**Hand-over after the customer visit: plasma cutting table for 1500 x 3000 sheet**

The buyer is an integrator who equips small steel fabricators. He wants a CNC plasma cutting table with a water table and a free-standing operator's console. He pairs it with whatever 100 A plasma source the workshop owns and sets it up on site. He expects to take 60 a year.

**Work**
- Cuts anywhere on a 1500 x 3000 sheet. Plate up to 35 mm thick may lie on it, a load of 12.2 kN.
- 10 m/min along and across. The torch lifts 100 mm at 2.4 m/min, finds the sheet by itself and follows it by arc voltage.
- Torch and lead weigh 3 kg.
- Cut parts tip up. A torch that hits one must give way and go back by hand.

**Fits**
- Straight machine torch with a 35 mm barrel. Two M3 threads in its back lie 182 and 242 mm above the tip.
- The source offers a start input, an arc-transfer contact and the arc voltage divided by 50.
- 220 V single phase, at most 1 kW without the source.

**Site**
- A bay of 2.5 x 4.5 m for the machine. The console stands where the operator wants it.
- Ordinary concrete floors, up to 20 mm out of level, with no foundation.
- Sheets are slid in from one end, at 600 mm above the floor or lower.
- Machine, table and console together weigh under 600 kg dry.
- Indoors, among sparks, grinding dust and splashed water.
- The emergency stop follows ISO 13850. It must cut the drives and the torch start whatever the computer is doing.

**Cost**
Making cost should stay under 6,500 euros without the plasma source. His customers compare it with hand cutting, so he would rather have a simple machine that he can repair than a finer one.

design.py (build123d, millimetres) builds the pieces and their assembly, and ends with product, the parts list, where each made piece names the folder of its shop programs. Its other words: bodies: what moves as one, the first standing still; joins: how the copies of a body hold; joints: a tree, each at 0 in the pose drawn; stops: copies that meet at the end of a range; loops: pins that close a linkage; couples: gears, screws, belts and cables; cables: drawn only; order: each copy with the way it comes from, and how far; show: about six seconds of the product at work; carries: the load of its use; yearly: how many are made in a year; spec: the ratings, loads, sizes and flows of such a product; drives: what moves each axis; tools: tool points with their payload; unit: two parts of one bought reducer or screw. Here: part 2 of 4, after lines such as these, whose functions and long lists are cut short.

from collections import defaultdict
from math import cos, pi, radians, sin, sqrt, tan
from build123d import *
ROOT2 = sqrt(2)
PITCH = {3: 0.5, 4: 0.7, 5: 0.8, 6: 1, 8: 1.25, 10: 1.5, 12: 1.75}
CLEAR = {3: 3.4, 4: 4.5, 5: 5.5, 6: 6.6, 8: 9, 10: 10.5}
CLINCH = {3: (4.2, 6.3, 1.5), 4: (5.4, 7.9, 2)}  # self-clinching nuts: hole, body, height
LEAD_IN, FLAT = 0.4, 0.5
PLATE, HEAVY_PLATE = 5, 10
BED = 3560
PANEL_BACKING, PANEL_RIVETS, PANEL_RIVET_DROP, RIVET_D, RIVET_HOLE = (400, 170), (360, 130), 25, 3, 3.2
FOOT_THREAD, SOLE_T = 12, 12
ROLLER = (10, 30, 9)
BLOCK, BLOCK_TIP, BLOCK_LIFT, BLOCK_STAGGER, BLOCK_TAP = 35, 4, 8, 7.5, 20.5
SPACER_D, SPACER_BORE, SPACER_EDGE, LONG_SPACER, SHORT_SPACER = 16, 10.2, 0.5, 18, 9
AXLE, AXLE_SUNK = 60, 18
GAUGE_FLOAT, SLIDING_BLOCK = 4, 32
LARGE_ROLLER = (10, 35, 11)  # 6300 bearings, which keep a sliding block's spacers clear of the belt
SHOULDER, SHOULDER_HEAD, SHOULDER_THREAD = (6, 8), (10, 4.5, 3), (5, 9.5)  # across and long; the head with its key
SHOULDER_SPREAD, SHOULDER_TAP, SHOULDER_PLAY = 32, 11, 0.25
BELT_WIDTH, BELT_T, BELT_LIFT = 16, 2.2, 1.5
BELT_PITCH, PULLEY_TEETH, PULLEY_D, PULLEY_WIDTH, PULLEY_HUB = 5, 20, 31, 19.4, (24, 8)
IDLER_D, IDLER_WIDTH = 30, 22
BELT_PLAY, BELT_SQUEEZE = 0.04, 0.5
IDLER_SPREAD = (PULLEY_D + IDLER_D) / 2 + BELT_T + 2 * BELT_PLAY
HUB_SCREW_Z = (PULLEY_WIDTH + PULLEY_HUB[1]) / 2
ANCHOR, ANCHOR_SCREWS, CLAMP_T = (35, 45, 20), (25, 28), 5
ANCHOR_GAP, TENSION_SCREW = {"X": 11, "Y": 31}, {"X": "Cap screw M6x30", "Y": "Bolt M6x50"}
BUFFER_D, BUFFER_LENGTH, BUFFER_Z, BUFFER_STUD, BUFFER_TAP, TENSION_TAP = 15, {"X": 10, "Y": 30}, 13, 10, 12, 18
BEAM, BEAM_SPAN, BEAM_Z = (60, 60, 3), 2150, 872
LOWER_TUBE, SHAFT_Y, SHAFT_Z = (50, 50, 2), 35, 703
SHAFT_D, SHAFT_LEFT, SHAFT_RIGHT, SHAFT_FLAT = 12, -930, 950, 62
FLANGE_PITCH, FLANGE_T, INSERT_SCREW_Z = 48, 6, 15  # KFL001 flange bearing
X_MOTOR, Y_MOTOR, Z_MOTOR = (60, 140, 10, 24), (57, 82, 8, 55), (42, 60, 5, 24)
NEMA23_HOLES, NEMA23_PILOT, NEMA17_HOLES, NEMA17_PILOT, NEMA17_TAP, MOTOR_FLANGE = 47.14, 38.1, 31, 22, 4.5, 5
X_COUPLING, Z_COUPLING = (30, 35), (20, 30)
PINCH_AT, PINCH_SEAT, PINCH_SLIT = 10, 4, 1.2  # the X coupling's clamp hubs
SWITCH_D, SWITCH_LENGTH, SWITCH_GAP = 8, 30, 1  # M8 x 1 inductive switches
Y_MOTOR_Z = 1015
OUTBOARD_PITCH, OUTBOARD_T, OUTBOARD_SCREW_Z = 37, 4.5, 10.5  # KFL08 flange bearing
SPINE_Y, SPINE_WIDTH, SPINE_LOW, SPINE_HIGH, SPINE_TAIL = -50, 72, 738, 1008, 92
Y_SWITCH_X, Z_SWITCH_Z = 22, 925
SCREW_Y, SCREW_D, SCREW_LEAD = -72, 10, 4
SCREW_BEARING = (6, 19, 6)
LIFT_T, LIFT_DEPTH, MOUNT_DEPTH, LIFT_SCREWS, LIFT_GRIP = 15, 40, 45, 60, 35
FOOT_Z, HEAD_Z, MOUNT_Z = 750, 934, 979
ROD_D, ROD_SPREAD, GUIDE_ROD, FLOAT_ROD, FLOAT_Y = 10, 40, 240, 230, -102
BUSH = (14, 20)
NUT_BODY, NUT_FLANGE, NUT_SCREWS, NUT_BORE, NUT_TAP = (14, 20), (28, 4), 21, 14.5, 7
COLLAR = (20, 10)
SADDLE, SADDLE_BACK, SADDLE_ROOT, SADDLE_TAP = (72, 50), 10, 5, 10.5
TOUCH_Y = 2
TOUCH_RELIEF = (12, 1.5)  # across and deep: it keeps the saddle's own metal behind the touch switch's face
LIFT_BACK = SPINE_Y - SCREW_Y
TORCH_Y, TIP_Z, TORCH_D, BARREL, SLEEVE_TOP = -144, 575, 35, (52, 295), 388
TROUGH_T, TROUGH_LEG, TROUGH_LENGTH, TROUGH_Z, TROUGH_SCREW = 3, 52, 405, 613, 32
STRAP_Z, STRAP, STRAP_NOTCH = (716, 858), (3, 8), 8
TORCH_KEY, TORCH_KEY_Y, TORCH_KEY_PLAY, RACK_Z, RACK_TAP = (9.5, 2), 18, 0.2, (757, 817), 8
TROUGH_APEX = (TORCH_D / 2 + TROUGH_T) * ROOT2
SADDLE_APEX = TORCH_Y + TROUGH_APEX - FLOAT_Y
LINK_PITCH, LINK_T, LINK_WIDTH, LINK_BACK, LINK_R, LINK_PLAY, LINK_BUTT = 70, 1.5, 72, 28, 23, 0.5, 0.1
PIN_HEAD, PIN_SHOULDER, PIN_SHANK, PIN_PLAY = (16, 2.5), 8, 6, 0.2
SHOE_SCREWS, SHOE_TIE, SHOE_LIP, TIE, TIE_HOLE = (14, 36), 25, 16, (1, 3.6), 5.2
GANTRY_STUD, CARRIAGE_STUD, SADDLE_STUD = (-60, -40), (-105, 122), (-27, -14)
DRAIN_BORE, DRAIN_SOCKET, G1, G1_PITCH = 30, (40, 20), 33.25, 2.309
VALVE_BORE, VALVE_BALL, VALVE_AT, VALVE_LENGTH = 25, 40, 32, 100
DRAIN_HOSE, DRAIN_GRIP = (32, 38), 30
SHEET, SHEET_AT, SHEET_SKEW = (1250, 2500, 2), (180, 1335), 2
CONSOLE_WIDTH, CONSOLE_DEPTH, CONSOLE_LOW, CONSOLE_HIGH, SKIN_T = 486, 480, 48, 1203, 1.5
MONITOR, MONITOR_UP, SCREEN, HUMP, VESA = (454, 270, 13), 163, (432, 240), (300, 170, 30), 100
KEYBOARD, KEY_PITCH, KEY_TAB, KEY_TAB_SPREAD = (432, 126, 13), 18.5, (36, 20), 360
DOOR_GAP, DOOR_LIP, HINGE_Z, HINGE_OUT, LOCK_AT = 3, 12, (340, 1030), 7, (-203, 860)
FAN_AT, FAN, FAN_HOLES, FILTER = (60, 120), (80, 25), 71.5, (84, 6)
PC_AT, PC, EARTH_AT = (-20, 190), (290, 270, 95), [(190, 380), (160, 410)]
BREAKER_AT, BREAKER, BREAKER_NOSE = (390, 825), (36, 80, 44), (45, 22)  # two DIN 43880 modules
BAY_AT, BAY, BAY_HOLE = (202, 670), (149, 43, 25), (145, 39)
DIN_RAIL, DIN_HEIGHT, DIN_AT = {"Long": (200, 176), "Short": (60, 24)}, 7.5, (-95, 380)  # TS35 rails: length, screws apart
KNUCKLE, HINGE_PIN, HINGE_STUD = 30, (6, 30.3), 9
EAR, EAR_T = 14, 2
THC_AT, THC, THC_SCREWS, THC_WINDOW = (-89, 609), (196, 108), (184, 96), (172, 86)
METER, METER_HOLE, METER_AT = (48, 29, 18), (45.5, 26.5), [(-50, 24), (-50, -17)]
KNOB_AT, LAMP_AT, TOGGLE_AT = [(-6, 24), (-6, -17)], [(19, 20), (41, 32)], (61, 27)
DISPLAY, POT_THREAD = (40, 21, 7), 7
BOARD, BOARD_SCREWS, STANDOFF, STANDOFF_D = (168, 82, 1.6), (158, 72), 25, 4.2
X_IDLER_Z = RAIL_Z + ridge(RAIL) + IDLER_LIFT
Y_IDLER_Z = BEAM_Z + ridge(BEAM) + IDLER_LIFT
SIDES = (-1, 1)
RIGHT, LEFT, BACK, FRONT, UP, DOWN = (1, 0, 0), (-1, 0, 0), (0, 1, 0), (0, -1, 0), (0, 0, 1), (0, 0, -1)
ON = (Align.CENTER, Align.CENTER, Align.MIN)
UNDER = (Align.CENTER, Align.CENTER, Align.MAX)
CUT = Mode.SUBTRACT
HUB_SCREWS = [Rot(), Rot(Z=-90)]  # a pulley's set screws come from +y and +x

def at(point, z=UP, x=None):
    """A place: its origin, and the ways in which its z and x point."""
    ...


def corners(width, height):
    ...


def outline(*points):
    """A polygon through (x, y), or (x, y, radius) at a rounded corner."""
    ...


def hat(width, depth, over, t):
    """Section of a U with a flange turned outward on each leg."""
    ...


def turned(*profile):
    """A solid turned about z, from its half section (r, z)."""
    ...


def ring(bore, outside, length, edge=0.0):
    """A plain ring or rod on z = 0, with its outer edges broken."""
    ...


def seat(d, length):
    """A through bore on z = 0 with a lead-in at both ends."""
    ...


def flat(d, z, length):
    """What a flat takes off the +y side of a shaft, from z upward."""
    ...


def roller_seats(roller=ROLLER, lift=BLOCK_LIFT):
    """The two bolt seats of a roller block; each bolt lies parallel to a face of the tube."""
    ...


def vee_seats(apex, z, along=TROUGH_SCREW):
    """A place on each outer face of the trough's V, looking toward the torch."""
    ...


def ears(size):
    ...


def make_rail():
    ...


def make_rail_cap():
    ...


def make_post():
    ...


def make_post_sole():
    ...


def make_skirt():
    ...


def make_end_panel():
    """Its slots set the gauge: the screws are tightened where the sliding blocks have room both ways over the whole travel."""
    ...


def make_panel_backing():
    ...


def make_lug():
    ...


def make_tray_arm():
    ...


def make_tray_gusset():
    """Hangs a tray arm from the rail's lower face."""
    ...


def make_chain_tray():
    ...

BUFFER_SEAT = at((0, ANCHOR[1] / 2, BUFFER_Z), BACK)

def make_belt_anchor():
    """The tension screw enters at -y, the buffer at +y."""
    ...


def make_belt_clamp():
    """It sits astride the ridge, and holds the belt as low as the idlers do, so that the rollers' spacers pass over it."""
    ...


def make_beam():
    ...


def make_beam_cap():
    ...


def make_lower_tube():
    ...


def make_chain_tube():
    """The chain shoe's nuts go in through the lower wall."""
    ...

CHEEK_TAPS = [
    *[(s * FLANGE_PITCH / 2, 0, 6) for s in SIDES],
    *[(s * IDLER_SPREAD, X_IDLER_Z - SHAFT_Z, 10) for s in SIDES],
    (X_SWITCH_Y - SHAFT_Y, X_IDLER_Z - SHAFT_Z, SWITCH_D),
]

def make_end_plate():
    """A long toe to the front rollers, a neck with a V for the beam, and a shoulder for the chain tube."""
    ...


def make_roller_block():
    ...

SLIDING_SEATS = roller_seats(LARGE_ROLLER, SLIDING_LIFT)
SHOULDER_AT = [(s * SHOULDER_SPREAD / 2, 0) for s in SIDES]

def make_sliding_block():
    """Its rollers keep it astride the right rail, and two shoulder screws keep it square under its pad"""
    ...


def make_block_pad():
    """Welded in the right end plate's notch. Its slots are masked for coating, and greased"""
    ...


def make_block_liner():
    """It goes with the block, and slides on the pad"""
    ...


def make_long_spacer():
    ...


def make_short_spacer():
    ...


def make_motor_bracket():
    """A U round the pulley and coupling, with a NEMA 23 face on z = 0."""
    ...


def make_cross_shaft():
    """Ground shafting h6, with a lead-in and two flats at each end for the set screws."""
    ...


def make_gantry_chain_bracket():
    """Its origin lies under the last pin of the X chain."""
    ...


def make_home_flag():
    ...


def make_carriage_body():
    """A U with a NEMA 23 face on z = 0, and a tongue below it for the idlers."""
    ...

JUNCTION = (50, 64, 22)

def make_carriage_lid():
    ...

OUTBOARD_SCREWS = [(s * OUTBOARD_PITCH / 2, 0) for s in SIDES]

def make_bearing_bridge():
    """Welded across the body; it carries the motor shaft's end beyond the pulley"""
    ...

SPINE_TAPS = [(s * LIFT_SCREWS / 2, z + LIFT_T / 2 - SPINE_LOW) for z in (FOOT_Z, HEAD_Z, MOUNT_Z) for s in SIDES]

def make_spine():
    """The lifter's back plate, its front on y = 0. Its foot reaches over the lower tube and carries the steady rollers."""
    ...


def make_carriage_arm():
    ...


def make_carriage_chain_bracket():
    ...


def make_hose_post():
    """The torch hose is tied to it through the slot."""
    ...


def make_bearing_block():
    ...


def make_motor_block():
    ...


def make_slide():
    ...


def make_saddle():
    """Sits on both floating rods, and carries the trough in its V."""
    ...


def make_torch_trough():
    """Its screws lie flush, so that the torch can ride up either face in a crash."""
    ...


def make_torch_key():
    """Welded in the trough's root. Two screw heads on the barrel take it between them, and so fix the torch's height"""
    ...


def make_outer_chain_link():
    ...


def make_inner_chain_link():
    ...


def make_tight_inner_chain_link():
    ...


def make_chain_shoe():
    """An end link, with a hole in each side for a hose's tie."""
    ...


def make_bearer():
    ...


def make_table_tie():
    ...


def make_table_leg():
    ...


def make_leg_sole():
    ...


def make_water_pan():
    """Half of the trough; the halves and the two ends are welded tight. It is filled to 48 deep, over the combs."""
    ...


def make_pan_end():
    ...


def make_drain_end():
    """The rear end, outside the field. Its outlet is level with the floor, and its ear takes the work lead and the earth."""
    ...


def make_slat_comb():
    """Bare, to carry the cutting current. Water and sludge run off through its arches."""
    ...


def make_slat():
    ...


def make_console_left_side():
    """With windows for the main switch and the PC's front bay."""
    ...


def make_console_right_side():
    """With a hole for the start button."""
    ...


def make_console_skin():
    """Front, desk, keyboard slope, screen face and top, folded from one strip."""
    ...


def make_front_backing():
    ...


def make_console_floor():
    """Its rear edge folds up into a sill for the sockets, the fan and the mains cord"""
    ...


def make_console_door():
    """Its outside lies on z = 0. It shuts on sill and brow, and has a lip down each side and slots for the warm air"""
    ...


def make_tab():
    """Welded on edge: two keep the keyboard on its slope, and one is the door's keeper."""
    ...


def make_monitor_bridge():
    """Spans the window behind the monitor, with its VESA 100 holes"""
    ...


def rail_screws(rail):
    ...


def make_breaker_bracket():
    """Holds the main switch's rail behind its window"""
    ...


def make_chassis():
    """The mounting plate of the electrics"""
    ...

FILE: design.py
def make_controller_plate():
    with BuildPart() as part:
        with BuildSketch():
            RectangleRounded(*THC, 3)
            with Locations(METER_AT):
                Rectangle(*METER_HOLE, mode=CUT)
        extrude(amount=SKIN_T)
        for d, places in ((CLEAR[3], corners(*THC_SCREWS)), (STANDOFF_D, corners(*BOARD_SCREWS)), (POT_THREAD + 0.3, KNOB_AT), (5.1, LAMP_AT), (6.2, [TOGGLE_AT])):
            with Locations(places):
                Hole(d / 2)
    return part.part


def make_controller_board():
    """Compares the arc voltage with the set one, and calls for up or down"""
    with BuildPart() as part:
        Box(*BOARD, align=ON)
        with Locations(corners(*BOARD_SCREWS)):
            Hole(3.2 / 2)
    return part.part


# ---------------------------------------------------------------- Standard parts

CAP_HEAD = {3: (5.5, 2.5), 4: (7, 3), 5: (8.5, 4), 6: (10, 5)}  # across, key
BUTTON_HEAD = {3: (5.7, 2), 4: (7.6, 2.5), 5: (9.5, 3), 8: (14, 5)}
WASHER = (8.4, 16, 1.6)
HEXAGON = {4: (7, 3.2), 5: (8, 4.7), 6: (10, 5.2), 8: (13, 6.8), 10: (16, 8.4), 12: (18, 10.8), 16: (24, 14.8)}  # across flats, nut's height


def hexagon(flats, height):
    """A hexagon on z = 0 with its corners turned off."""
    r, edge = flats / 2, min(0.8, height / 8)
    with BuildPart() as part:
        with BuildSketch():
            RegularPolygon(r, 6, major_radius=False)
        extrude(amount=height)
        add(turned((0, 0), (r - 0.05, 0), (1.16 * r, edge), (1.16 * r, height - edge), (r - 0.05, height), (0, height)), mode=Mode.INTERSECT)
    return part.part


def screw(head, d, length, key=0.0, top=0.0):
    with BuildPart() as part:
        add(turned((0, 0), (0, -length), (0.39 * d, -length), (d / 2, 0.11 * d - length), (d / 2, 0)))
        if head:
            add(head)
        if key:
            with BuildSketch(Plane.XY.offset(top)):
                RegularPolygon(key / 2, 6, major_radius=False)
            extrude(amount=-0.65 * key, mode=CUT)
    return part.part


def make_cap_screw(d, length):
    across, key = CAP_HEAD[d]
    return screw(turned((0, 0), (across / 2, 0), (across / 2, d, d / 10), (0, d)), d, length, key, d)


def make_button_screw(d, length):
    (across, key), top = BUTTON_HEAD[d], 0.55 * d
    head = turned((0, 0), (across / 2, 0), (across / 2, 0.15 * top), (0.45 * across, 0.4 * top), (0.34 * across, 0.75 * top), (0.22 * across, top), (0, top))
    return screw(head, d, length, key, top)


def make_bolt(d, length):
    return screw(hexagon(HEXAGON[d][0], 0.64 * d), d, length)


def make_shoulder_screw():
    """Its shoulder seats on z = 0."""
    (d, length), (across, height, key) = SHOULDER, SHOULDER_HEAD
    top = length + height
    return screw(turned((0, 0), (d / 2, 0), (d / 2, length), (across / 2, length), (across / 2, top, 0.5), (0, top)), *SHOULDER_THREAD, key, top)


def make_sunk_screw(d, length):
    return screw(turned((0, 0), (0, -0.62 * d), (d / 2, -0.62 * d), (1.12 * d, 0)), d, length, BUTTON_HEAD[d][1])


SET_SCREWS = {3: ("Set screw M3", 4, 1.5), 4: ("Set screw", 6, 2), 5: ("Set screw M5", 6, 2.5)}  # name, length, key


def make_rivet(grip):
    r, head, dome = RIVET_D / 2, 0.875 * RIVET_D, 0.6 * RIVET_D
    top = [(r, 0), (head, 0), (0.8 * head, dome, 0.8 * dome), (0, dome)]
    return turned(*top, *[(x, -grip - z, *radius) for x, z, *radius in top[::-1]])


def make_chain_pin():
    """A shoulder rivet as set. The outer cheek turns on its shoulder, and its shank is upset in the inner cheek."""
    (head, dome), step, tail = PIN_HEAD, -LINK_T - LINK_PLAY, -2 * LINK_T - LINK_PLAY
    return turned((0, tail - 1.5), (0.75 * PIN_SHANK, tail - 1.5, 1.2), (0.75 * PIN_SHANK, tail), (PIN_SHANK / 2, tail), (PIN_SHANK / 2, step), (PIN_SHOULDER / 2, step),
                  (PIN_SHOULDER / 2, PIN_PLAY), (head / 2, PIN_PLAY), (head / 2, dome, 2), (0, dome))


def make_nut(d, height=None, flats=None):
    with BuildPart() as part:
        add(hexagon(flats or HEXAGON[d][0], height or HEXAGON[d][1]))
        Hole(d / 2)
    return part.part


def make_lock_nut(d, top):
    flats, height = HEXAGON[d]
    with BuildPart() as part:
        add(make_nut(d))
        add(turned((d / 2, height), (0.47 * flats, height), (0.4 * flats, top), (d / 2, top)))
    return part.part


def make_clinch_nut(d):
    shank, body, height = CLINCH[d]
    return turned((d / 2, -0.9), (shank / 2, -0.9), (shank / 2, 0), (body / 2, 0), (body / 2, height), (d / 2, height))


def make_inner_ring(bearing):
    bore, outside, width = bearing
    return ring(bore, bore + 0.32 * (outside - bore), width)


def make_outer_ring(bearing):
    bore, outside, width = bearing
    return ring(bore + 0.32 * (outside - bore) + 0.6, outside, width, 0.3)


def make_foot(d, height):
    r = FOOT_THREAD / 2
    with BuildPart() as part:
        add(turned((0, 0), (d / 2, 0), (d / 2, 6, 2), (10, 11), (r, 11), (r, height - 1), (r - 1, height), (0, height)))
        with Locations((0, 0, 11)):
            add(hexagon(14, 6))
    return part.part


# ---------------------------------------------------------------- Bought drive parts


def make_belt(span, gap):
    """The level run along the ridge, from clamp to clamp; drawn without teeth, and straight on where it really rises over the pulley"""
    with BuildPart() as part:
        with Locations((0, 0, BELT_LIFT)):
            Box(BELT_WIDTH, span - 2 * (PLATE + gap), BELT_T, align=ON)
    return part.part


def make_belt_loop(drop):
    """The bight of the belt that travels with the pulley: up from one idler, over, and down to the other."""
    over, under = PULLEY_D / 2 + BELT_PLAY, IDLER_D / 2 + BELT_PLAY
    with BuildPart() as part:
        with BuildSketch():
            with Locations([(s * IDLER_SPREAD, -drop) for s in SIDES]):
                Circle(under + BELT_T)
                Circle(under, mode=CUT)
            with Locations((0, -drop)):
                Rectangle(2 * (IDLER_SPREAD - 5), IDLER_D / 2 - BELT_PLAY, align=(Align.CENTER, Align.MAX), mode=Mode.INTERSECT)
            with Locations([(s * (over + BELT_T / 2), -drop / 2) for s in SIDES]):
                Rectangle(BELT_T, drop)
            with BuildSketch(mode=Mode.PRIVATE) as wrap:
                Circle(over + BELT_T)
                Circle(over, mode=CUT)
                split(bisect_by=Plane.ZX)
            add(wrap.sketch)
        extrude(amount=BELT_WIDTH / 2, both=True)
    return part.part


def make_pulley(bore):
    flange = 1.5
    with BuildPart() as part:
        with BuildSketch():
            Circle(PULLEY_D / 2)
            with PolarLocations(PULLEY_D / 2, PULLEY_TEETH):
                add(outline((-1.25, -0.9), (0.5, -1.7), (0.5, 1.7), (-1.25, 0.9)), mode=CUT)
        extrude(amount=PULLEY_WIDTH / 2 - flange, both=True)
        with Locations([(0, 0, s * (PULLEY_WIDTH - flange) / 2) for s in SIDES]):
            Cylinder(18, flange)
        with Locations((0, 0, PULLEY_WIDTH / 2)):
            Cylinder(PULLEY_HUB[0] / 2, PULLEY_HUB[1], align=ON)
        with Locations((0, 0, -PULLEY_WIDTH / 2)):
            add(seat(bore + 0.02, PULLEY_WIDTH + PULLEY_HUB[1]), mode=CUT)
        with Locations([turn * at((0, 0, HUB_SCREW_Z), BACK) for turn in HUB_SCREWS]):
            Cylinder(5 / 2, PULLEY_HUB[0], align=ON, mode=CUT)
    return part.part


def make_idler_hub():
    return ring(10, SPACER_D, IDLER_WIDTH)


def make_idler_wheel():
    r, rim, top = IDLER_D / 2, IDLER_D / 2 + 1.5, IDLER_WIDTH - 1
    return turned((8.05, 1), (rim, 1), (rim, 2), (r, 2), (r, top - 1), (rim, top - 1), (rim, top), (8.05, top))


def make_flange_housing(bore, pitch, t, hole):
    r, tip = 1.4 * bore, pitch - 3
    with BuildPart() as part:
        with BuildSketch():
            add(outline((-tip, 0, hole + 1), (0, -1.3 * r, r), (tip, 0, hole + 1), (0, 1.3 * r, r)))
        extrude(amount=t)
        Cylinder(r, bore, align=ON)
        Hole(0.75 * bore + 0.05)
        with GridLocations(pitch, 0, 2, 1):
            Hole(hole / 2)
    return part.part


def make_flange_insert(bore, screw_z, d):
    length = screw_z + d - 1
    with BuildPart() as part:
        Cylinder(0.75 * bore, length, align=ON)
        add(seat(bore + 0.02, length), mode=CUT)
        with Locations(at((0, 0, screw_z), BACK)):
            Cylinder(d / 2, bore, align=ON, mode=CUT)
    return part.part


def coupling_body(size, near, far):
    """On z = 0, with a bore and its lead-in at each end."""
    r, length = size[0] / 2, size[1]
    waist = [(r, length / 2 - 2), (r - 1, length / 2 - 2), (r - 1, length / 2 + 2), (r, length / 2 + 2)]
    return turned((near / 2, LEAD_IN), (near / 2 + LEAD_IN, 0), (r, 0), *waist, (r, length), (far / 2 + LEAD_IN, length), (far / 2, length - LEAD_IN),
                  (far / 2, length / 2), (near / 2, length / 2))


def make_coupling(size, near, far):
    with BuildPart() as part:
        add(coupling_body(size, near, far))
        with Locations([at((0, 0, z), BACK) for z in coupling_screws(size)]):
            Cylinder(4 / 2, size[0], align=ON, mode=CUT)
    return part.part


def pinch_seats(size):
    return [at((PINCH_AT, PINCH_SEAT, z), BACK) for z in (6, size[1] - 6)]


def make_clamp_coupling(size, near, far):
    """Each hub is slit, and a screw across the slit draws it shut."""
    d, length = size
    with BuildPart() as part:
        add(coupling_body(size, near, far))
        with Locations((d / 2, 0, 0), (d / 2, 0, length)):
            Box(d, PINCH_SLIT, length - 6, mode=CUT)
        with Locations(pinch_seats(size)):
            Cylinder(4 / 2, d, align=UNDER, mode=CUT)
            Cylinder(CLEAR[4] / 2, PINCH_SEAT, align=UNDER, mode=CUT)
            Cylinder(CAP_HEAD[4][0] / 2 + 0.3, d, align=ON, mode=CUT)
    return part.part


def coupling_screws(size):
    return 6, size[1] - 4


def motor_section(frame):
    """A stepper's square; the larger ones are relieved at the corners for their screws."""
    with BuildSketch() as sketch:
        RectangleRounded(frame, frame, 4)
        if frame > NEMA23_HOLES:
            with Locations(corners(frame, frame)):
                RectangleRounded(frame - 35, frame - 35, 5, mode=CUT)
    return sketch.sketch


MOTOR_CAP = 11


def make_motor_front(motor):
    """The front shield: its face lies on z = 0, and the shaft points to +z."""
    frame, _, shaft, _ = motor
    with BuildPart() as part:
        extrude(motor_section(frame), -MOTOR_CAP)
        if frame > NEMA23_HOLES:
            with BuildSketch():
                RectangleRounded(frame, frame, 4)
                with Locations(corners(NEMA23_HOLES, NEMA23_HOLES)):
                    Circle(2.65, mode=CUT)
            extrude(amount=-MOTOR_FLANGE)
            Cylinder(NEMA23_PILOT / 2, 1.6, align=ON)
        else:
            Cylinder(NEMA17_PILOT / 2, 2, align=ON)
            with Locations(corners(NEMA17_HOLES, NEMA17_HOLES)):
                Hole(3 / 2, NEMA17_TAP)
        Hole(shaft / 2 + 0.05)
    return part.part


def make_motor_stator(motor):
    frame, length, _, _ = motor
    with BuildPart() as part:
        extrude(Plane.XY.offset(-MOTOR_CAP) * motor_section(frame), 2 * MOTOR_CAP - length)
        Hole(0.3 * frame + 0.2)
    return part.part


def make_motor_rear(motor):
    """The rear shield, with the lead's keyed socket on +y."""
    frame, length, shaft, _ = motor
    with BuildPart() as part:
        extrude(Plane.XY.offset(-length) * motor_section(frame), MOTOR_CAP)
        with Locations((0, frame / 2, MOTOR_CAP / 2 - length)):
            Box(16, 10, 9)
        with Locations((0, 0, MOTOR_CAP - length)):
            Hole(shaft / 2 + 0.05, 8)
    return part.part


def make_motor_rotor(motor):
    frame, length, shaft, reach = motor
    r, drum, front, back = shaft / 2, 0.3 * frame, -MOTOR_CAP - 0.2, MOTOR_CAP - length + 0.2
    with BuildPart() as part:
        add(turned((0, back - 7), (r, back - 7), (r, back), (drum, back), (drum, front), (r, front), (r, reach - 0.3), (r - 0.3, reach), (0, reach)))
        add(flat(shaft, 5, reach), mode=CUT)
    return part.part


def make_buffer(length):
    return screw(turned((0, 0), (BUFFER_D / 2, 0), (BUFFER_D / 2, length, 2), (0, length)), 4, BUFFER_STUD)


def make_proximity_switch():
    """Its sensing face lies on z = 0."""
    return ring(0, SWITCH_D, SWITCH_LENGTH, 0.5)


def make_rod(length):
    return ring(0, ROD_D - 0.01, length, 0.8)


def make_bush():
    return ring(ROD_D + 0.04, BUSH[0] + 0.04, BUSH[1], LEAD_IN)


def make_lead_screw():
    """Tr10 x 4, with a k5 journal and a shoulder at each end, and a flat for the coupling; drawn without its thread"""
    r, journal, low, high = SCREW_D / 2, SCREW_BEARING[0] / 2 + 0.003, LIFT_T, HEAD_Z - FOOT_Z
    foot, top = low - SCREW_BEARING[2] - 1, high + LIFT_T + Z_COUPLING[1] / 2
    with BuildPart() as part:
        add(turned((0, foot), (journal, foot), (journal, low), (r, low), (r, high), (journal, high), (journal, top), (0, top)))
        add(flat(SCREW_BEARING[0], high + LIFT_T, Z_COUPLING[1]), mode=CUT)
    return part.part


def make_lead_nut():
    with BuildPart() as part:
        Cylinder(NUT_BODY[0] / 2, NUT_BODY[1], align=ON)
        Cylinder(NUT_FLANGE[0] / 2, NUT_FLANGE[1], align=UNDER)
        Hole(SCREW_D / 2 + 0.04)
        with GridLocations(0, NUT_SCREWS, 1, 2):
            Hole(CLEAR[3] / 2)
    return part.part


def make_stop_collar():
    with BuildPart() as part:
        add(ring(ROD_D, *COLLAR, 0.5))
        with Locations(at((0, 0, COLLAR[1] / 2), RIGHT)):
            Cylinder(4 / 2, COLLAR[0], align=ON, mode=CUT)
    return part.part


# ---------------------------------------------------------------- Machine torch, about its tip


RACK_SEATS = [at((0, TORCH_D / 2 - 0.3, z - TIP_Z), BACK) for z in RACK_Z]


def make_torch_barrel():
    """With the two spot-faced threads that a machine torch has for a rack."""
    r, (low, high) = TORCH_D / 2, BARREL
    with BuildPart() as part:
        add(turned((3, 44), (10, 44), (10, low), (r - 1, low), (r, low + 1), (r, low + 12), (r - 1.5, low + 12), (r - 1.5, low + 20), (r, low + 20), (r, high, 1), (3, high)))
        with Locations(RACK_SEATS):
            Cylinder(3 / 2, RACK_TAP, align=UNDER, mode=CUT)
            Cylinder(3, 1, align=ON, mode=CUT)
    return part.part


def make_torch_sleeve():
    return turned((0, BARREL[1]), (15, BARREL[1]), (15, BARREL[1] + 25), (13.5, BARREL[1] + 30), (13, SLEEVE_TOP), (0, SLEEVE_TOP))


def make_electrode():
    return turned((0, 8), (2, 8), (3.5, 12), (3.5, 44), (0, 44))


def make_swirl_ring():
    return turned((3.55, 30), (8, 30), (8, 44), (3.55, 44))


def make_nozzle():
    return turned((0.7, 3), (3, 3), (7, 16), (7, 26), (9, 26), (9, 30), (4.5, 30), (4.5, 12), (2.5, 6.5), (0.7, 6))


def make_retaining_cup():
    return turned((7.05, 20), (11, 20), (13.5, 28), (13.5, BARREL[0]), (10, BARREL[0]), (10, 26), (7.05, 26))


def make_torch_shield():
    return turned((1.5, 0), (4, 0), (11, 15), (11, 20), (9, 20), (9, 15), (3.4, 1.8), (1.5, 1.8))


def band(inside, t, width):
    with BuildPart() as part:
        with BuildSketch():
            add(inside)
            offset(amount=t)
            add(inside, mode=CUT)
        extrude(amount=width / 2, both=True)
    return part.part


def make_torch_strap():
    """A rubber ring as it lies stretched round the trough and the torch; it lets the torch go in a crash."""
    leg, t, r = (TROUGH_LEG - STRAP_NOTCH) / ROOT2, TROUGH_T / ROOT2, TORCH_D / 2 - 0.2
    outer, inner = Vector(leg, TROUGH_APEX - leg), Vector(leg - t, TROUGH_APEX - leg - t)
    run = sqrt(inner.length**2 - r * r)
    nose = r * inner.length**2 / (inner.Y * r - inner.X * run)
    inside = outline((0, nose, r), (inner.X, inner.Y), (outer.X, outer.Y), (0, TROUGH_APEX, 2 * TROUGH_T), (-outer.X, outer.Y), (-inner.X, inner.Y))
    return band(inside, *STRAP)


def make_cable_tie(*points):
    return band(outline(*points), *TIE)


def make_sheet():
    with BuildPart() as part:
        Box(*SHEET, align=ON)
    return part.part


def make_drain_valve():
    """A G1 thread below z = 0, a housing for the ball with its neck on +y, and a hose tail."""
    r, hose = VALVE_BORE / 2, DRAIN_HOSE[0] / 2
    with BuildPart() as part:
        add(turned((r, -15), (G1 / 2, -15), (G1 / 2, 10), (24, 14), (24, 50, 4), (hose, 58), (hose, VALVE_LENGTH), (r, VALVE_LENGTH)))
        add(hexagon(41, 10))
        with Locations(VALVE_STEM):
            Cylinder(10, 30, align=ON)
            Cylinder(5.05, 30, align=ON, mode=CUT)
            Sphere(VALVE_BALL / 2 + 0.1, mode=CUT)
        Hole(r)
    return part.part


VALVE_STEM = at((0, 0, VALVE_AT), BACK, UP)


def make_drain_valve_ball():
    """Ball, stem and lever; the passage lies along the lever."""
    with BuildPart() as part:
        Sphere(VALVE_BALL / 2)
        Cylinder(5, 37, align=ON)
        with BuildSketch(Plane.XY.offset(30.2)), Locations((40, 0)):
            SlotCenterToCenter(80, 18)
        extrude(amount=4)
        with Locations(at((0, 0, 0), RIGHT)):
            Hole(VALVE_BORE / 2)
    return part.part

CABLE_LUG = (16, 2.5, 38)  # width and thickness of the palm, reach


def make_cable_lug():
    width, t, reach = CABLE_LUG
    with BuildPart() as part:
        with BuildSketch(), Locations((0, -reach / 4)):
            SlotCenterToCenter(reach / 2, width, rotation=90)
        extrude(amount=t)
        with Locations(at((0, -reach, 6.5), BACK)):
            Cylinder(6, reach / 2 + 2, align=ON)
        Hole(WASHER[0] / 2)
    return part.part


CLIP_EYE = (8, 3.7)  # from the rivet, and from the wall


def make_cable_clip():
    with BuildPart() as part:
        with Locations((CLIP_EYE[0] / 2 - 2, 0)):
            Box(CLIP_EYE[0] + 4, 8, SKIN_T, align=ON)
        with Locations(at((CLIP_EYE[0], 0, CLIP_EYE[1]), BACK)):
            Cylinder(3.5, 8)
            Hole(2.1)
        Hole(RIVET_HOLE / 2)
    return part.part


# ---------------------------------------------------------------- Bought electrics


def make_din_rail(rail):
    with BuildPart() as part:
        extrude(Plane.YZ * hat(27, DIN_HEIGHT - 1, 35, 1), DIN_RAIL[rail][0] / 2, both=True)
        with Locations(rail_screws(rail)):
            Hole(5.2 / 2)
    return part.part


def rail_clip(width):
    """Two hooks under z = 0 that catch behind the edges of a TS35 rail."""
    with BuildPart() as part:
        for s in SIDES:
            hook = [(17.6, 1), (20, 1), (20, -4), (18.2, -4), (16.9, -1.05), (17.6, -1.05)]
            extrude(Plane.YZ * outline(*[(s * y, z) for y, z in hook]), width / 2 - 3, both=True)
    return part.part


def make_breaker():
    """Its lever is drawn fixed"""
    width, _, shoulder = BREAKER
    with BuildPart() as part:
        Box(*BREAKER, align=ON)
        Box(width, BREAKER_NOSE[0], shoulder + BREAKER_NOSE[1], align=ON)
        with Locations((0, -6, shoulder + BREAKER_NOSE[1])):
            Box(width - 4, 6, 8, align=ON)
        add(rail_clip(width))
    return part.part


def make_unit(size, fins=0, strips=True, clip=False):
    """A cased unit on z = 0, with two ears or a rail clip, terminal strips on top, and fins or slots down one side; only its outside"""
    width, height, depth = size
    with BuildPart() as part:
        with BuildSketch():
            RectangleRounded(width, height, 2)
        extrude(amount=depth - (8 if strips else 0))
        if clip:
            add(rail_clip(width))
        else:
            Box(min(width - 6, 40), height + 2 * EAR, EAR_T, align=ON)
            with Locations(ears(size)):
                Hole(CLEAR[5 if size == PC else 4] / 2)
        if strips:
            with GridLocations(0, height - 16, 1, 2):
                Box(width - 8, 12, depth, align=ON)
        if fins:
            with Locations([(width / 2, 0, 10 + 8 * k) for k in range(fins)]):
                Box(16, height + 1, 4, mode=CUT)
    return part.part


def make_monitor():
    """The bezel lies on z = 0; the hump behind it has VESA 100 threads."""
    with BuildPart() as part:
        with BuildSketch():
            RectangleRounded(*MONITOR[:2], 4)
        extrude(amount=MONITOR[2])
        chamfer(part.edges().group_by(Axis.Z)[-1], 1.5)
        with Locations((0, 4, MONITOR[2])):
            Box(*SCREEN, 4, align=UNDER, mode=CUT)
        with BuildSketch():
            RectangleRounded(*HUMP[:2], 10)
        extrude(amount=-HUMP[2])
        with Locations([(x, y, -HUMP[2]) for x, y in corners(VESA, VESA)]):
            Cylinder(4 / 2, 9, align=ON, mode=CUT)
    return part.part


def make_screen():
    with BuildPart() as part:
        with Locations((0, 4, MONITOR[2] - 4)):
            Box(*SCREEN, 2, align=ON)
    return part.part


def make_keyboard():
    # Key widths, row by row from the front; a negative one is a gap.
    rows = [
        [1.25, 1.25, 1.25, 6.25, 1.25, 1.25, 1.25, 1.25, -0.3, 1, 1, 1, -0.3, 2, 1, 1],
        [2.25, *[1] * 10, 2.75, -1.3, 1, -1.3, 1, 1, 1, 1],
        [1.75, *[1] * 11, 2.25, -3.6, 1, 1, 1, 1],
        [1.5, *[1] * 12, 1.5, -0.3, 1, 1, 1, -0.3, 1, 1, 1, 1],
        [*[1] * 13, 2, -0.3, 1, 1, 1, -0.3, 1, 1, 1, 1],
        [1, -1, 1, 1, 1, 1, -0.5, 1, 1, 1, 1, -0.5, 1, 1, 1, 1, -0.3, 1, 1, 1],
    ]
    left = -sum(map(abs, rows[0])) / 2
    with BuildPart() as part:
        with BuildSketch():
            RectangleRounded(*KEYBOARD[:2], 6)
        extrude(amount=KEYBOARD[2])
        with BuildSketch(Plane.XY.offset(KEYBOARD[2])):
            keys = defaultdict(list)
            for j, row in enumerate(rows):
                for i, width in enumerate(row):
                    keys[width].append(((left + sum(map(abs, row[:i])) + width / 2) * KEY_PITCH, (j - 2.5) * KEY_PITCH))
            for width in (w for w in keys if w > 0):
                with Locations(keys[width]):
                    Rectangle(width * KEY_PITCH - 3, KEY_PITCH - 3)
        extrude(amount=4)
    return part.part


def make_mouse():
    with BuildPart() as part:
        for z, x, length, width in ((0, 0, 94, 54), (8, 0, 100, 60), (20, -3, 86, 53), (29, -8, 56, 36), (33, -10, 20, 13)):
            with BuildSketch(Plane.XY.offset(z)):
                with Locations((x, 0)):
                    Ellipse(length / 2, width / 2)
        loft()
        with Locations(at((24, 0, 19), BACK)):
            Cylinder(10, 6)
    return part.part


def make_panel_barrel(d, collar, depth, bore, bore_depth):
    """The body of a panel part: a collar on z = 0 and a threaded barrel below."""
    with BuildPart() as part:
        add(ring(0, d + 7, collar, 0.8))
        Cylinder(d / 2, depth, align=UNDER)
        with Locations((0, 0, collar)):
            Hole(bore / 2, bore_depth)
    return part.part


def make_panel_ring(d):
    return ring(d, d + 7, 5, 0.5)


def make_stop_mushroom():
    return turned((0, 0), (7, 0), (7, 20), (20, 20), (20, 27, 4), (8, 30), (0, 30))


def make_plug(d):
    r = d / 2
    return turned((0, -10), (r, -10), (r, 0), (r + 6, 0), (r + 6, 16), (r + 4.5, 18), (r + 4.5, 45), (0, 45))


LOCK_DEPTH, LOCK_PLAY = 16, 0.4


def make_lock_spindle():
    """A 7 mm square key turns it, and a square at its inner end carries the tongue."""
    with BuildPart() as part:
        add(turned((0, -LOCK_DEPTH - 0.1), (6, -LOCK_DEPTH - 0.1), (6, 4.1), (9, 4.1), (9, 7), (0, 7)))
        with Locations((0, 0, -LOCK_DEPTH - 2.8)):
            Box(7, 7, LOCK_DEPTH + 17, align=ON)
            Cylinder(5 / 2, 14, align=ON, mode=CUT)
    return part.part


def make_lock_tongue():
    with BuildPart() as part:
        with Locations((12, 0)):
            Box(42, 16, 3, align=UNDER)
        Box(7.1, 7.1, 8, mode=CUT)
    return part.part


def make_hinge_pin_leaf():
    """The fixed half of a weld-on corner hinge; its leaf lies on the console's side. A nut on the pin's shoulder keeps the door down."""
    with BuildPart() as part:
        Cylinder(5, KNUCKLE, align=UNDER)
        Cylinder(HINGE_PIN[0] / 2, HINGE_PIN[1], align=ON)
        Cylinder(5 / 2, HINGE_PIN[1] + HINGE_STUD, align=ON)
        extrude(outline((-HINGE_OUT, -32), (3 - HINGE_OUT, -32), (3 - HINGE_OUT, -8), (0, -4), (-3, 0), (-HINGE_OUT, -5)), KNUCKLE, dir=DOWN)
    return part.part


def make_hinge_eye_leaf():
    with BuildPart() as part:
        Cylinder(5, KNUCKLE, align=ON)
        extrude(outline((-36, -HINGE_OUT), (-5, -HINGE_OUT), (0, -3), (-4, 0), (-8, 3 - HINGE_OUT), (-36, 3 - HINGE_OUT)), KNUCKLE, dir=UP)
        Hole(HINGE_PIN[0] / 2 + 0.05)
    return part.part


def make_fan_filter():
    """A grille over a pocket for the mat."""
    size, depth = FILTER
    with BuildPart() as part:
        with BuildSketch():
            RectangleRounded(size, size, 5)
            with GridLocations(32, 8, 2, 8):
                Rectangle(30, 6, mode=CUT)
            with Locations(corners(FAN_HOLES, FAN_HOLES)):
                Circle(CLEAR[4] / 2, mode=CUT)
        extrude(amount=depth)
        add(make_filter_mat(), mode=CUT)
    return part.part


def make_filter_mat():
    with BuildPart() as part:
        with BuildSketch():
            RectangleRounded(FAN_HOLES, FAN_HOLES, 14)
        extrude(amount=FILTER[1] - 2)
    return part.part


def make_fan():
    size, depth = FAN
    with BuildPart() as part:
        with BuildSketch():
            RectangleRounded(size, size, 4)
            Circle(size / 2 - 2, mode=CUT)
            Circle(16)
            with PolarLocations(27, 7):
                Rectangle(26, 2, rotation=15)
            with Locations(corners(FAN_HOLES, FAN_HOLES)):
                Circle(CLEAR[4] / 2, mode=CUT)
        extrude(amount=depth)
    return part.part


def make_gland():
    with BuildPart() as part:
        add(turned((0, -8), (8, -8), (8, 0), (7.6, 0), (7.6, 5.5), (10.6, 5.5), (10.6, 19), (7.6, 25), (0, 25)))
        add(hexagon(19, 3.5))
        Hole(4.2)
    return part.part


def snap_case(size, hole):
    """Its bezel lies on z = 0, and a barb on each side catches behind the sheet."""
    half, height = hole[0] / 2 - 0.15, hole[1] - 0.3
    with BuildPart() as part:
        Box(*size[:2], 2, align=ON)
        Box(2 * half, height, size[2], align=UNDER)
        extrude(Plane.XZ * outline((-half, -7), (half, -7), (half + 0.8, -SKIN_T), (-half - 0.8, -SKIN_T)), 4, both=True)
    return part.part


def make_front_bay():
    with BuildPart() as part:
        add(snap_case(BAY, BAY_HOLE))
        with Locations((-25, 0, 2)), GridLocations(24, 0, 3, 1):
            Box(13, 6, 10, align=UNDER, mode=CUT)
        with Locations((45, 0)):
            Cylinder(8, 3, align=ON)
    return part.part


def make_voltmeter():
    with BuildPart() as part:
        add(snap_case(METER, METER_HOLE))
        add(make_meter_display(), mode=CUT)
        Box(DISPLAY[0] - 2, DISPLAY[1] - 2, 2, align=ON, mode=CUT)
    return part.part


def make_meter_display():
    with BuildPart() as part:
        with Locations((0, 0, 1)):
            Box(*DISPLAY, align=UNDER)
    return part.part


def make_potentiometer():
    return turned((0, -10), (8.5, -10), (8.5, 0), (POT_THREAD / 2, 0), (POT_THREAD / 2, 6), (2.55, 6), (2.55, -6), (0, -6))


def make_potentiometer_shaft():
    return turned((0, -5.9), (2.5, -5.9), (2.5, 6.1), (3, 6.1), (3, 15), (0, 15))


def make_knob():
    with BuildPart() as part:
        add(turned((7, 0), (11, 0), (11, 3), (8.5, 5), (7.5, 16), (0, 16), (0, 12.5), (3, 12.5), (3, 4), (7, 4)))
        with Locations((0, 0, 6)), PolarLocations(8.8, 12):
            Cylinder(1.4, 11, align=ON, mode=CUT)
    return part.part


def make_knob_cap():
    return turned((0, 16), (6.5, 16), (6, 16.6), (0, 16.6))


def make_lamp():
    with BuildPart() as part:
        add(turned((0, 0), (2.9, 0), (2.9, 1), (2.5, 1), (2.5, 8.6, 2.4), (0, 8.6)))
        Box(3, 0.5, 4, align=UNDER)
    return part.part


def make_toggle():
    """Its lever is drawn fixed"""
    with BuildPart() as part:
        add(turned((0, 0), (3, 0), (3, 7), (1.35, 7), (1.65, 17, 1.3), (0, 17)))
        Box(13, 8, 10, align=UNDER)
        Box(10, 0.8, 14, align=UNDER)
    return part.part


def make_lead_plug():
    """A plug that lies on the floor at the end of a lead, which enters at z = 0."""
    return turned((0, 0), (12, 0), (18, 25), (18, 65), (14, 65), (14, 80), (0, 80))


# ---------------------------------------------------------------- List of pieces

STEEL, SHEET_STEEL, ALUMINIUM = "mild steel S235", "steel DC01", "aluminium 6061-T6"
BLACK, YELLOW, RED, WHITE, ZINC = "#1b1f2a paint", "#f0bb30 paint", "#a3302f paint", "#e8ecf2 paint", "zinc steel"
MILL_SCALE = "#33363b steel"
PIECES, SHAPES = {}, {}


def thread(d, place, depth, male=False, pitch=None):
    """A thread that runs from a place, or a point, down its z."""
    place = place if isinstance(place, Location) else Pos(*place)
    return {"male": male, "d": d, "pitch": pitch or PITCH[d], "from": list(place.position), "to": list((place * Pos(Z=-depth)).position)}


def made(name, make, material, finish, threads=()):
    SHAPES[name] = make
    PIECES[name] = {"folder": name.lower().replace(" ", "_"), "material": material, "finish": finish, **({"threads": threads} if threads else {})}


def bought(name, sold_as, make, *sizes, **facts):
    SHAPES[name] = lambda: make(*sizes)
    PIECES[name] = {"bought": sold_as, **facts}


NEMA23_THREADS = [thread(5, (*p, PLATE), PLATE) for p in corners(NEMA23_HOLES, NEMA23_HOLES)]
SOLE_THREAD = [thread(FOOT_THREAD, (0, 0, SOLE_T), SOLE_T)]

made("Rail", make_rail, STEEL, BLACK)
made("Rail cap", make_rail_cap, STEEL, BLACK)
made("Post", make_post, STEEL, BLACK)
made("Post sole", make_post_sole, STEEL, BLACK, SOLE_THREAD)
made("Skirt", make_skirt, SHEET_STEEL, BLACK)
made("End panel", make_end_panel, SHEET_STEEL, BLACK)
made("Panel backing", make_panel_backing, SHEET_STEEL, BLACK)
made("Lug", make_lug, STEEL, BLACK)
made("Tray arm", make_tray_arm, STEEL, BLACK)
made("Tray gusset", make_tray_gusset, STEEL, BLACK)
made("Chain tray", make_chain_tray, SHEET_STEEL, BLACK)
made("Belt anchor", make_belt_anchor, STEEL, ZINC,
     [thread(6, at((0, -ANCHOR[1] / 2, ANCHOR[2] / 2), FRONT), TENSION_TAP), thread(4, BUFFER_SEAT, BUFFER_TAP)])
made("Belt clamp", make_belt_clamp, STEEL, ZINC, [thread(5, (*p, CLAMP_T), CLAMP_T) for p in corners(*ANCHOR_SCREWS)])
made("Beam", make_beam, STEEL, YELLOW)
made("Beam cap", make_beam_cap, STEEL, YELLOW)
made("Lower tube", make_lower_tube, STEEL, YELLOW)
made("Chain tube", make_chain_tube, STEEL, YELLOW)
made("End plate", make_end_plate, STEEL, YELLOW, [thread(d, (x, y, HEAVY_PLATE), HEAVY_PLATE, pitch=1 if d == SWITCH_D else None) for x, y, d in CHEEK_TAPS])
made("Roller block", make_roller_block, STEEL, YELLOW, [thread(10, p, BLOCK_TAP) for p in roller_seats()])
SHAPES["Carriage roller block"], PIECES["Carriage roller block"] = make_roller_block, {**PIECES["Roller block"], "finish": RED}
made("Long spacer", make_long_spacer, "free-cutting steel 11SMnPb30", ZINC)
made("Short spacer", make_short_spacer, "free-cutting steel 11SMnPb30", ZINC)
made("Motor bracket", make_motor_bracket, STEEL, YELLOW, NEMA23_THREADS)
made("Cross shaft", make_cross_shaft, "hardened shaft steel", "steel")
made("Gantry chain bracket", make_gantry_chain_bracket, STEEL, YELLOW)
made("Home flag", make_home_flag, STEEL, YELLOW)
made("Carriage body", make_carriage_body, STEEL, RED, NEMA23_THREADS)
made("Carriage lid", make_carriage_lid, STEEL, RED, [thread(4, (*p, PLATE), PLATE) for p in ears(JUNCTION)])
made("Bearing bridge", make_bearing_bridge, STEEL, RED, [thread(4, (*p, PLATE), PLATE) for p in OUTBOARD_SCREWS])
made("Spine", make_spine, STEEL, RED, [
    *[thread(4, at((x, 0, z), FRONT), PLATE) for x, z in SPINE_TAPS],
    *[thread(SWITCH_D, p, PLATE, pitch=1) for p in ((Y_SWITCH_X, SHAFT_Y - SPINE_Y, PLATE), at((0, 0, Z_SWITCH_Z - SPINE_LOW), FRONT))]])
made("Carriage arm", make_carriage_arm, STEEL, RED)
made("Carriage chain bracket", make_carriage_chain_bracket, STEEL, RED)
made("Hose post", make_hose_post, STEEL, RED)
made("Bearing block", make_bearing_block, ALUMINIUM, RED,
     [thread(4, at((s * ROD_SPREAD / 2, LIFT_BACK - LIFT_DEPTH, LIFT_T / 2), FRONT), LIFT_DEPTH - LIFT_BACK - ROD_D / 2) for s in SIDES])
made("Motor block", make_motor_block, ALUMINIUM, RED)
made("Slide", make_slide, ALUMINIUM, RED, [thread(3, at((0, s * NUT_SCREWS / 2, 0), DOWN), NUT_TAP) for s in SIDES])
made("Saddle", make_saddle, ALUMINIUM, RED, [
    thread(SWITCH_D, (0, TOUCH_Y, LIFT_T), LIFT_T - TOUCH_RELIEF[1], pitch=1), thread(4, (*SADDLE_STUD, LIFT_T), LIFT_T), *[thread(4, p, SADDLE_TAP) for p in vee_seats(SADDLE_APEX, LIFT_T / 2)],
    *[thread(4, at((s * SADDLE[0] / 2, 0, LIFT_T / 2), (s, 0, 0)), (SADDLE[0] - ROD_SPREAD - ROD_D) / 2) for s in SIDES]])
made("Torch trough", make_torch_trough, SHEET_STEEL, RED)
made("Torch key", make_torch_key, SHEET_STEEL, RED)
made("Outer chain link", make_outer_chain_link, SHEET_STEEL, BLACK)
made("Inner chain link", make_inner_chain_link, SHEET_STEEL, BLACK)
made("Tight inner chain link", make_tight_inner_chain_link, SHEET_STEEL, BLACK)
made("Chain shoe", make_chain_shoe, SHEET_STEEL, BLACK)
made("Bearer", make_bearer, STEEL, "dark grey paint")
made("Table tie", make_table_tie, STEEL, "dark grey paint")
made("Table leg", make_table_leg, STEEL, "dark grey paint")
made("Leg sole", make_leg_sole, STEEL, "dark grey paint", SOLE_THREAD)
made("Water pan", make_water_pan, STEEL, BLACK)
made("Pan end", make_pan_end, STEEL, BLACK)
made("Drain end", make_drain_end, STEEL, BLACK)
made("Slat comb", make_slat_comb, STEEL, MILL_SCALE)
made("Slat", make_slat, STEEL, MILL_SCALE)
made("Console left side", make_console_left_side, SHEET_STEEL, YELLOW)
made("Console right side", make_console_right_side, SHEET_STEEL, YELLOW)
made("Console skin", make_console_skin, SHEET_STEEL, YELLOW)
made("Front backing", make_front_backing, SHEET_STEEL, BLACK)
made("Console floor", make_console_floor, SHEET_STEEL, YELLOW)
made("Console door", make_console_door, SHEET_STEEL, YELLOW)
made("Tab", make_tab, SHEET_STEEL, YELLOW)
made("Monitor bridge", make_monitor_bridge, SHEET_STEEL, YELLOW)
made("Chassis", make_chassis, "galvanised steel DX51D", ZINC)
made("Breaker bracket", make_breaker_bracket, "galvanised steel DX51D", ZINC)
made("Controller plate", make_controller_plate, "aluminium 5052-H32", WHITE)
made("Controller board", make_controller_board, "FR4", "green plastic")
made("Sliding block", make_sliding_block, STEEL, YELLOW, [
    *[thread(10, p, BLOCK_TAP) for p in SLIDING_SEATS], *[thread(SHOULDER_THREAD[0], (*p, SLIDING_BLOCK), SHOULDER_TAP) for p in SHOULDER_AT]])
made("Block pad", make_block_pad, STEEL, YELLOW)
made("Block liner", make_block_liner, "PTFE", "white plastic")

for d, lengths in {3: (6, 10, 16), 4: (10, 12, 40), 5: (10, 25), 6: (12, 30)}.items():
    for length in lengths:
        bought(f"Cap screw M{d}x{length}", f"ISO4762 M{d}x{length}", make_cap_screw, d, length, finish=ZINC)
for d, lengths in {3: (8,), 4: (8, 40), 5: (12, 16), 8: (20,)}.items():
    for length in lengths:
        bought(f"Button screw M{d}x{length}", f"ISO7380 M{d}x{length}", make_button_screw, d, length, finish=ZINC)
bought("Trough screw with thread lock", "ISO10642 M4x12", make_sunk_screw, 4, 12, finish=ZINC)
bought("Box screw with thread lock", "ISO7380 M4x8", make_button_screw, 4, 8, finish=ZINC)
bought("Shoulder screw with thread lock", "socket shoulder screw 12.9, black oxide, shoulder 6 x 8, M5", make_shoulder_screw, material="alloy steel 42CrMo4", finish="blackened steel",
       threads=[thread(SHOULDER_THREAD[0], (0, 0, 0), SHOULDER_THREAD[1], True)])
for d, length in ((6, 50), (10, 45), (10, 50)):
    bought(f"Bolt M{d}x{length}", f"ISO4017 M{d}x{length}", make_bolt, d, length, finish=ZINC)
for d in (6, 8, 10):
    bought(f"Nut M{d}", f"ISO4032 M{d}", make_nut, d)
for d, top in ((4, 5), (5, 6.2)):
    bought(f"Lock nut M{d}", f"ISO10511 M{d}", make_lock_nut, d, top)
for d in CLINCH:
    bought(f"Clinch nut M{d}", f"CLINCH M{d}", make_clinch_nut, d)
bought("Washer M8", "ISO7089 M8", ring, *WASHER)
bought("Axle stud", f"ROD M10x{AXLE}", screw, None, 10, AXLE, finish=ZINC)
for grip in (3, 4):
    bought(f"Rivet {RIVET_D}x{grip}", f"RIVET {RIVET_D}x{grip}", make_rivet, grip, finish=ZINC)
bought("Chain pin", "shoulder rivet, head 16, shoulder 8 x 2.2, shank 6", make_chain_pin, material="cold-heading steel C10C", finish=ZINC, set=True)
for d, (name, length, key) in SET_SCREWS.items():
    bought(name, f"ISO4026 M{d}x{length}", screw, None, d, length, key)
bought("Foot nut", "ISO4035 M12", make_nut, 12, 6)
bought("Weld nut", "weld nut DIN 929, M12, plain steel", make_nut, 12, 10, 19, material=STEEL, finish=YELLOW, threads=[thread(12, (0, 0, 10), 10)])
FOOT_THREADS = [thread(FOOT_THREAD, (0, 0, 70), 53, True)]
bought("Levelling foot", "levelling foot 55, M12 x 70", make_foot, 55, 70, material=STEEL, finish="black paint", threads=FOOT_THREADS)
bought("Console foot", "levelling foot 45, M12 x 70", make_foot, 45, 70, material=STEEL, finish=YELLOW, threads=FOOT_THREADS)

for name, sold_as, size in (("Roller", "BEARING 6200", ROLLER), ("Large roller", "BEARING 6300", LARGE_ROLLER), ("Screw bearing", "BEARING 626", SCREW_BEARING)):
    bought(f"{name} inner ring", sold_as, make_inner_ring, size)
    bought(f"{name} outer ring", sold_as, make_outer_ring, size)
for axis, span, drop, bore in (("X", BED, SHAFT_Z - X_IDLER_Z, SHAFT_D), ("Y", BEAM_SPAN, Y_MOTOR_Z - Y_IDLER_Z, Y_MOTOR[2])):
    # Belt and loop are one length, cut from the roll; the loop is the part that lies round the pulley at the moment
    sold_as = f"open T5 toothed belt 16 wide, steel cords, for a span of {span}"
    bought(f"{axis} belt", sold_as, make_belt, span, ANCHOR_GAP[axis], material="TPU", finish="#d5d7d4 plastic", grams=round(0.037 * span))
    bought(f"{axis} belt loop", sold_as, make_belt_loop, drop, material="TPU", finish="#d5d7d4 plastic", grams=8)
    bought(f"{axis} pulley", f"T5 pulley, {PULLEY_TEETH} teeth, for a belt 16 wide, bore {bore}, two M5 threads", make_pulley, bore, material=ALUMINIUM, finish="aluminium",
           threads=[thread(5, turn * at((0, PULLEY_HUB[0] / 2, HUB_SCREW_Z), BACK), (PULLEY_HUB[0] - bore) / 2) for turn in HUB_SCREWS])
for axis, length in BUFFER_LENGTH.items():
    bought(f"{axis} buffer", f"rubber buffer {BUFFER_D} x {length} with a steel M4 stud", make_buffer, length, material="rubber NR", finish="black rubber",
           threads=[thread(4, (0, 0, 0), BUFFER_STUD, True)])
IDLER = "flanged belt idler 30 x 18 on sealed ball bearings, bore 10"
bought("Idler hub", IDLER, make_idler_hub, material=STEEL, finish="steel", grams=20)
bought("Idler wheel", IDLER, make_idler_wheel, material=STEEL, finish="steel", grams=55)
for name, kind, bore, flange, screw_z, d, grams in (("Flange bearing", "KFL001", SHAFT_D, (FLANGE_PITCH, FLANGE_T, 7), INSERT_SCREW_Z, 4, (45, 18)),
                                                    ("Outboard bearing", "KFL08", Y_MOTOR[2], (OUTBOARD_PITCH, OUTBOARD_T, 5), OUTBOARD_SCREW_Z, 3, (22, 8))):
    sold_as = f"self-aligning flange bearing unit {kind}, bore {bore}"
    bought(f"{name} housing", sold_as, make_flange_housing, bore, *flange, material="zinc", finish="aluminium", grams=grams[0])
    bought(f"{name} insert", sold_as, make_flange_insert, bore, screw_z, d, material="bearing steel 100Cr6", finish="steel", grams=grams[1],
           threads=[thread(d, at((0, 0.75 * bore, screw_z), BACK), bore / 4)])
bought("X coupling", "backlash-free jaw coupling 30 x 35 with clamp hubs, 7.5 N m, bores 12 and 10", make_clamp_coupling, X_COUPLING, SHAFT_D, X_MOTOR[2],
       material=ALUMINIUM, finish="aluminium", threads=[thread(4, place * Pos(Z=-PINCH_SEAT - PINCH_SLIT / 2), 10) for place in pinch_seats(X_COUPLING)])
Z_BORES = (SCREW_BEARING[0], Z_MOTOR[2])
bought("Z coupling", "flexible shaft coupling 20 x 30, bores 6 and 5", make_coupling, Z_COUPLING, *Z_BORES, material=ALUMINIUM, finish="aluminium",
       threads=[thread(4, at((0, Z_COUPLING[0] / 2, z), BACK), (Z_COUPLING[0] - bore) / 2) for z, bore in zip(coupling_screws(Z_COUPLING), Z_BORES)])
for axis, motor, sold_as, grams in (("X", X_MOTOR, "stepper motor NEMA 24, 60 x 140, 4.5 N m, 5 A", 2100),
                                    ("Y", Y_MOTOR, "stepper motor NEMA 23, 57 x 82, 2.2 N m, 3 A, shaft 8 x 55", 1150),
                                    ("Z", Z_MOTOR, "stepper motor NEMA 17, 42 x 60, 0.65 N m, 2 A", 480)):
    taps = {"threads": [thread(3, p, NEMA17_TAP) for p in corners(NEMA17_HOLES, NEMA17_HOLES)]} if axis == "Z" else {}
    bought(f"{axis} motor front", sold_as, make_motor_front, motor, material=ALUMINIUM, finish="aluminium", grams=round(0.06 * grams), **taps)
    bought(f"{axis} motor stator", sold_as, make_motor_stator, motor, material=STEEL, finish="black paint", grams=round(0.6 * grams))
    bought(f"{axis} motor rear", sold_as, make_motor_rear, motor, material=ALUMINIUM, finish="aluminium", grams=round(0.06 * grams))
    bought(f"{axis} motor rotor", sold_as, make_motor_rotor, motor, material="steel C45", finish="steel", grams=round(0.28 * grams))
for name in ("Home switch", "Touch switch"):
    bought(name, "inductive proximity switch M8 x 30, 2 mm on steel and aluminium (factor 1), 12 V", make_proximity_switch, material="brass C360", finish="chrome", grams=12,
           threads=[thread(SWITCH_D, (0, 0, SWITCH_LENGTH), SWITCH_LENGTH, True, 1)])
bought("Sensor nut", "thin nut M8 x 1 of a proximity switch", make_nut, SWITCH_D, 4, material="brass C360", finish="chrome", threads=[thread(SWITCH_D, (0, 0, 4), 4, pitch=1)])
for name, length in (("Guide rod", GUIDE_ROD), ("Float rod", FLOAT_ROD)):
    bought(name, f"hardened and ground shaft 10 h6 x {length}", make_rod, length, material="hardened shaft steel", finish="chrome")
LEAD_SCREW = "lead screw Tr10 x 4 (P2) with machined ends and bronze flange nut"
bought("Lead screw", LEAD_SCREW, make_lead_screw, material="steel C45", finish="steel")
bought("Lead nut", LEAD_SCREW, make_lead_nut, material="phosphor bronze", finish="bronze")
bought("Bush", "sintered bronze bush 10 x 14 x 20", make_bush, material="sintered bronze", finish="bronze")
bought("Stop collar", "shaft collar 10 x 20 x 10", make_stop_collar, material=STEEL, finish=ZINC,
       threads=[thread(4, at((COLLAR[0] / 2, 0, COLLAR[1] / 2), RIGHT), (COLLAR[0] - ROD_D) / 2)])

TORCH = "plasma machine torch 100 A, 35 mm barrel with two M3 threads, with consumables"
TORCH_PIECES = {
    "Torch barrel": (make_torch_barrel, "PBT-GF30", "#dfe1e0 plastic", 520),
    "Torch sleeve": (make_torch_sleeve, "PA6", "black plastic", 90),
    "Electrode": (make_electrode, "copper", "copper", 11),
    "Swirl ring": (make_swirl_ring, "PPS-GF40", "#b79a62 plastic", 4),
    "Nozzle": (make_nozzle, "copper", "copper", 20),
    "Retaining cup": (make_retaining_cup, "brass C360", "steel", 60),
    "Torch shield": (make_torch_shield, "copper", "steel", 15),
}
for name, (make, material, finish, grams) in TORCH_PIECES.items():
    bought(name, TORCH, make, material=material, finish=finish, grams=grams)

PIECES["Torch barrel"]["threads"] = [thread(3, place, RACK_TAP) for place in RACK_SEATS]
bought("Torch strap", "endless rubber band 8 x 3, 100 round, fitted at 55% stretch", make_torch_strap, material="rubber EPDM", finish="black rubber")
for name, points in {
    "Tube": [(-20, 0, 3.5), (20, 0, 3.5), (23.4, 43, 11), (-23.4, 43, 11)],
    "Shoe": [(7.5, -11, 11), (36, -11), (36, LINK_R), (30, LINK_R, 3), (7.5, 8, 11)],
    "Post": [(2.9, -5), (15, -5), (21, 10, 6), (21, 25, 11), (-6, 25, 11), (-6, 7, 6), (2.9, 1, 2)],
}.items():
    bought(f"{name} cable tie", f"cable tie 3.6 wide, for the hoses at the {name.lower()}", make_cable_tie, *points, material="PA6", finish="black plastic", flexible=True)
bought("Torch plug", "central plug of the torch lead", make_lead_plug, material="PA6", finish="black plastic", grams=150)
bought("Steel sheet", "steel sheet 1250 x 2500 x 2", make_sheet, material=SHEET_STEEL, finish="steel", prop=True)
bought("Drain socket", "weld-on half socket G1", ring, G1, *DRAIN_SOCKET, material=STEEL, finish=BLACK, threads=[thread(G1, (0, 0, DRAIN_SOCKET[1]), DRAIN_SOCKET[1], pitch=G1_PITCH)])
VALVE = "full-bore ball valve G1 with PTFE seats, lever and a tail for a 32 hose"
bought("Drain valve", VALVE, make_drain_valve, material="brass CW617N", finish="chrome", grams=330, threads=[thread(G1, (0, 0, 0), 15, True, G1_PITCH)])
bought("Drain valve ball", VALVE, make_drain_valve_ball, material="brass CW617N", finish="chrome", grams=150)
bought("Hose clamp", "hose clamp 32-50, 12 wide", ring, DRAIN_HOSE[1], DRAIN_HOSE[1] + 1.6, 12, material="stainless steel 304", finish="steel")  # without its worm
bought("Work lug", "copper cable lug 25 mm2, M8", make_cable_lug, material="copper", finish="copper")
bought("Work plug", "welding cable plug 35-50 for the plasma source's work socket, 200 A", make_lead_plug, material="PA6", finish="black plastic", grams=120)
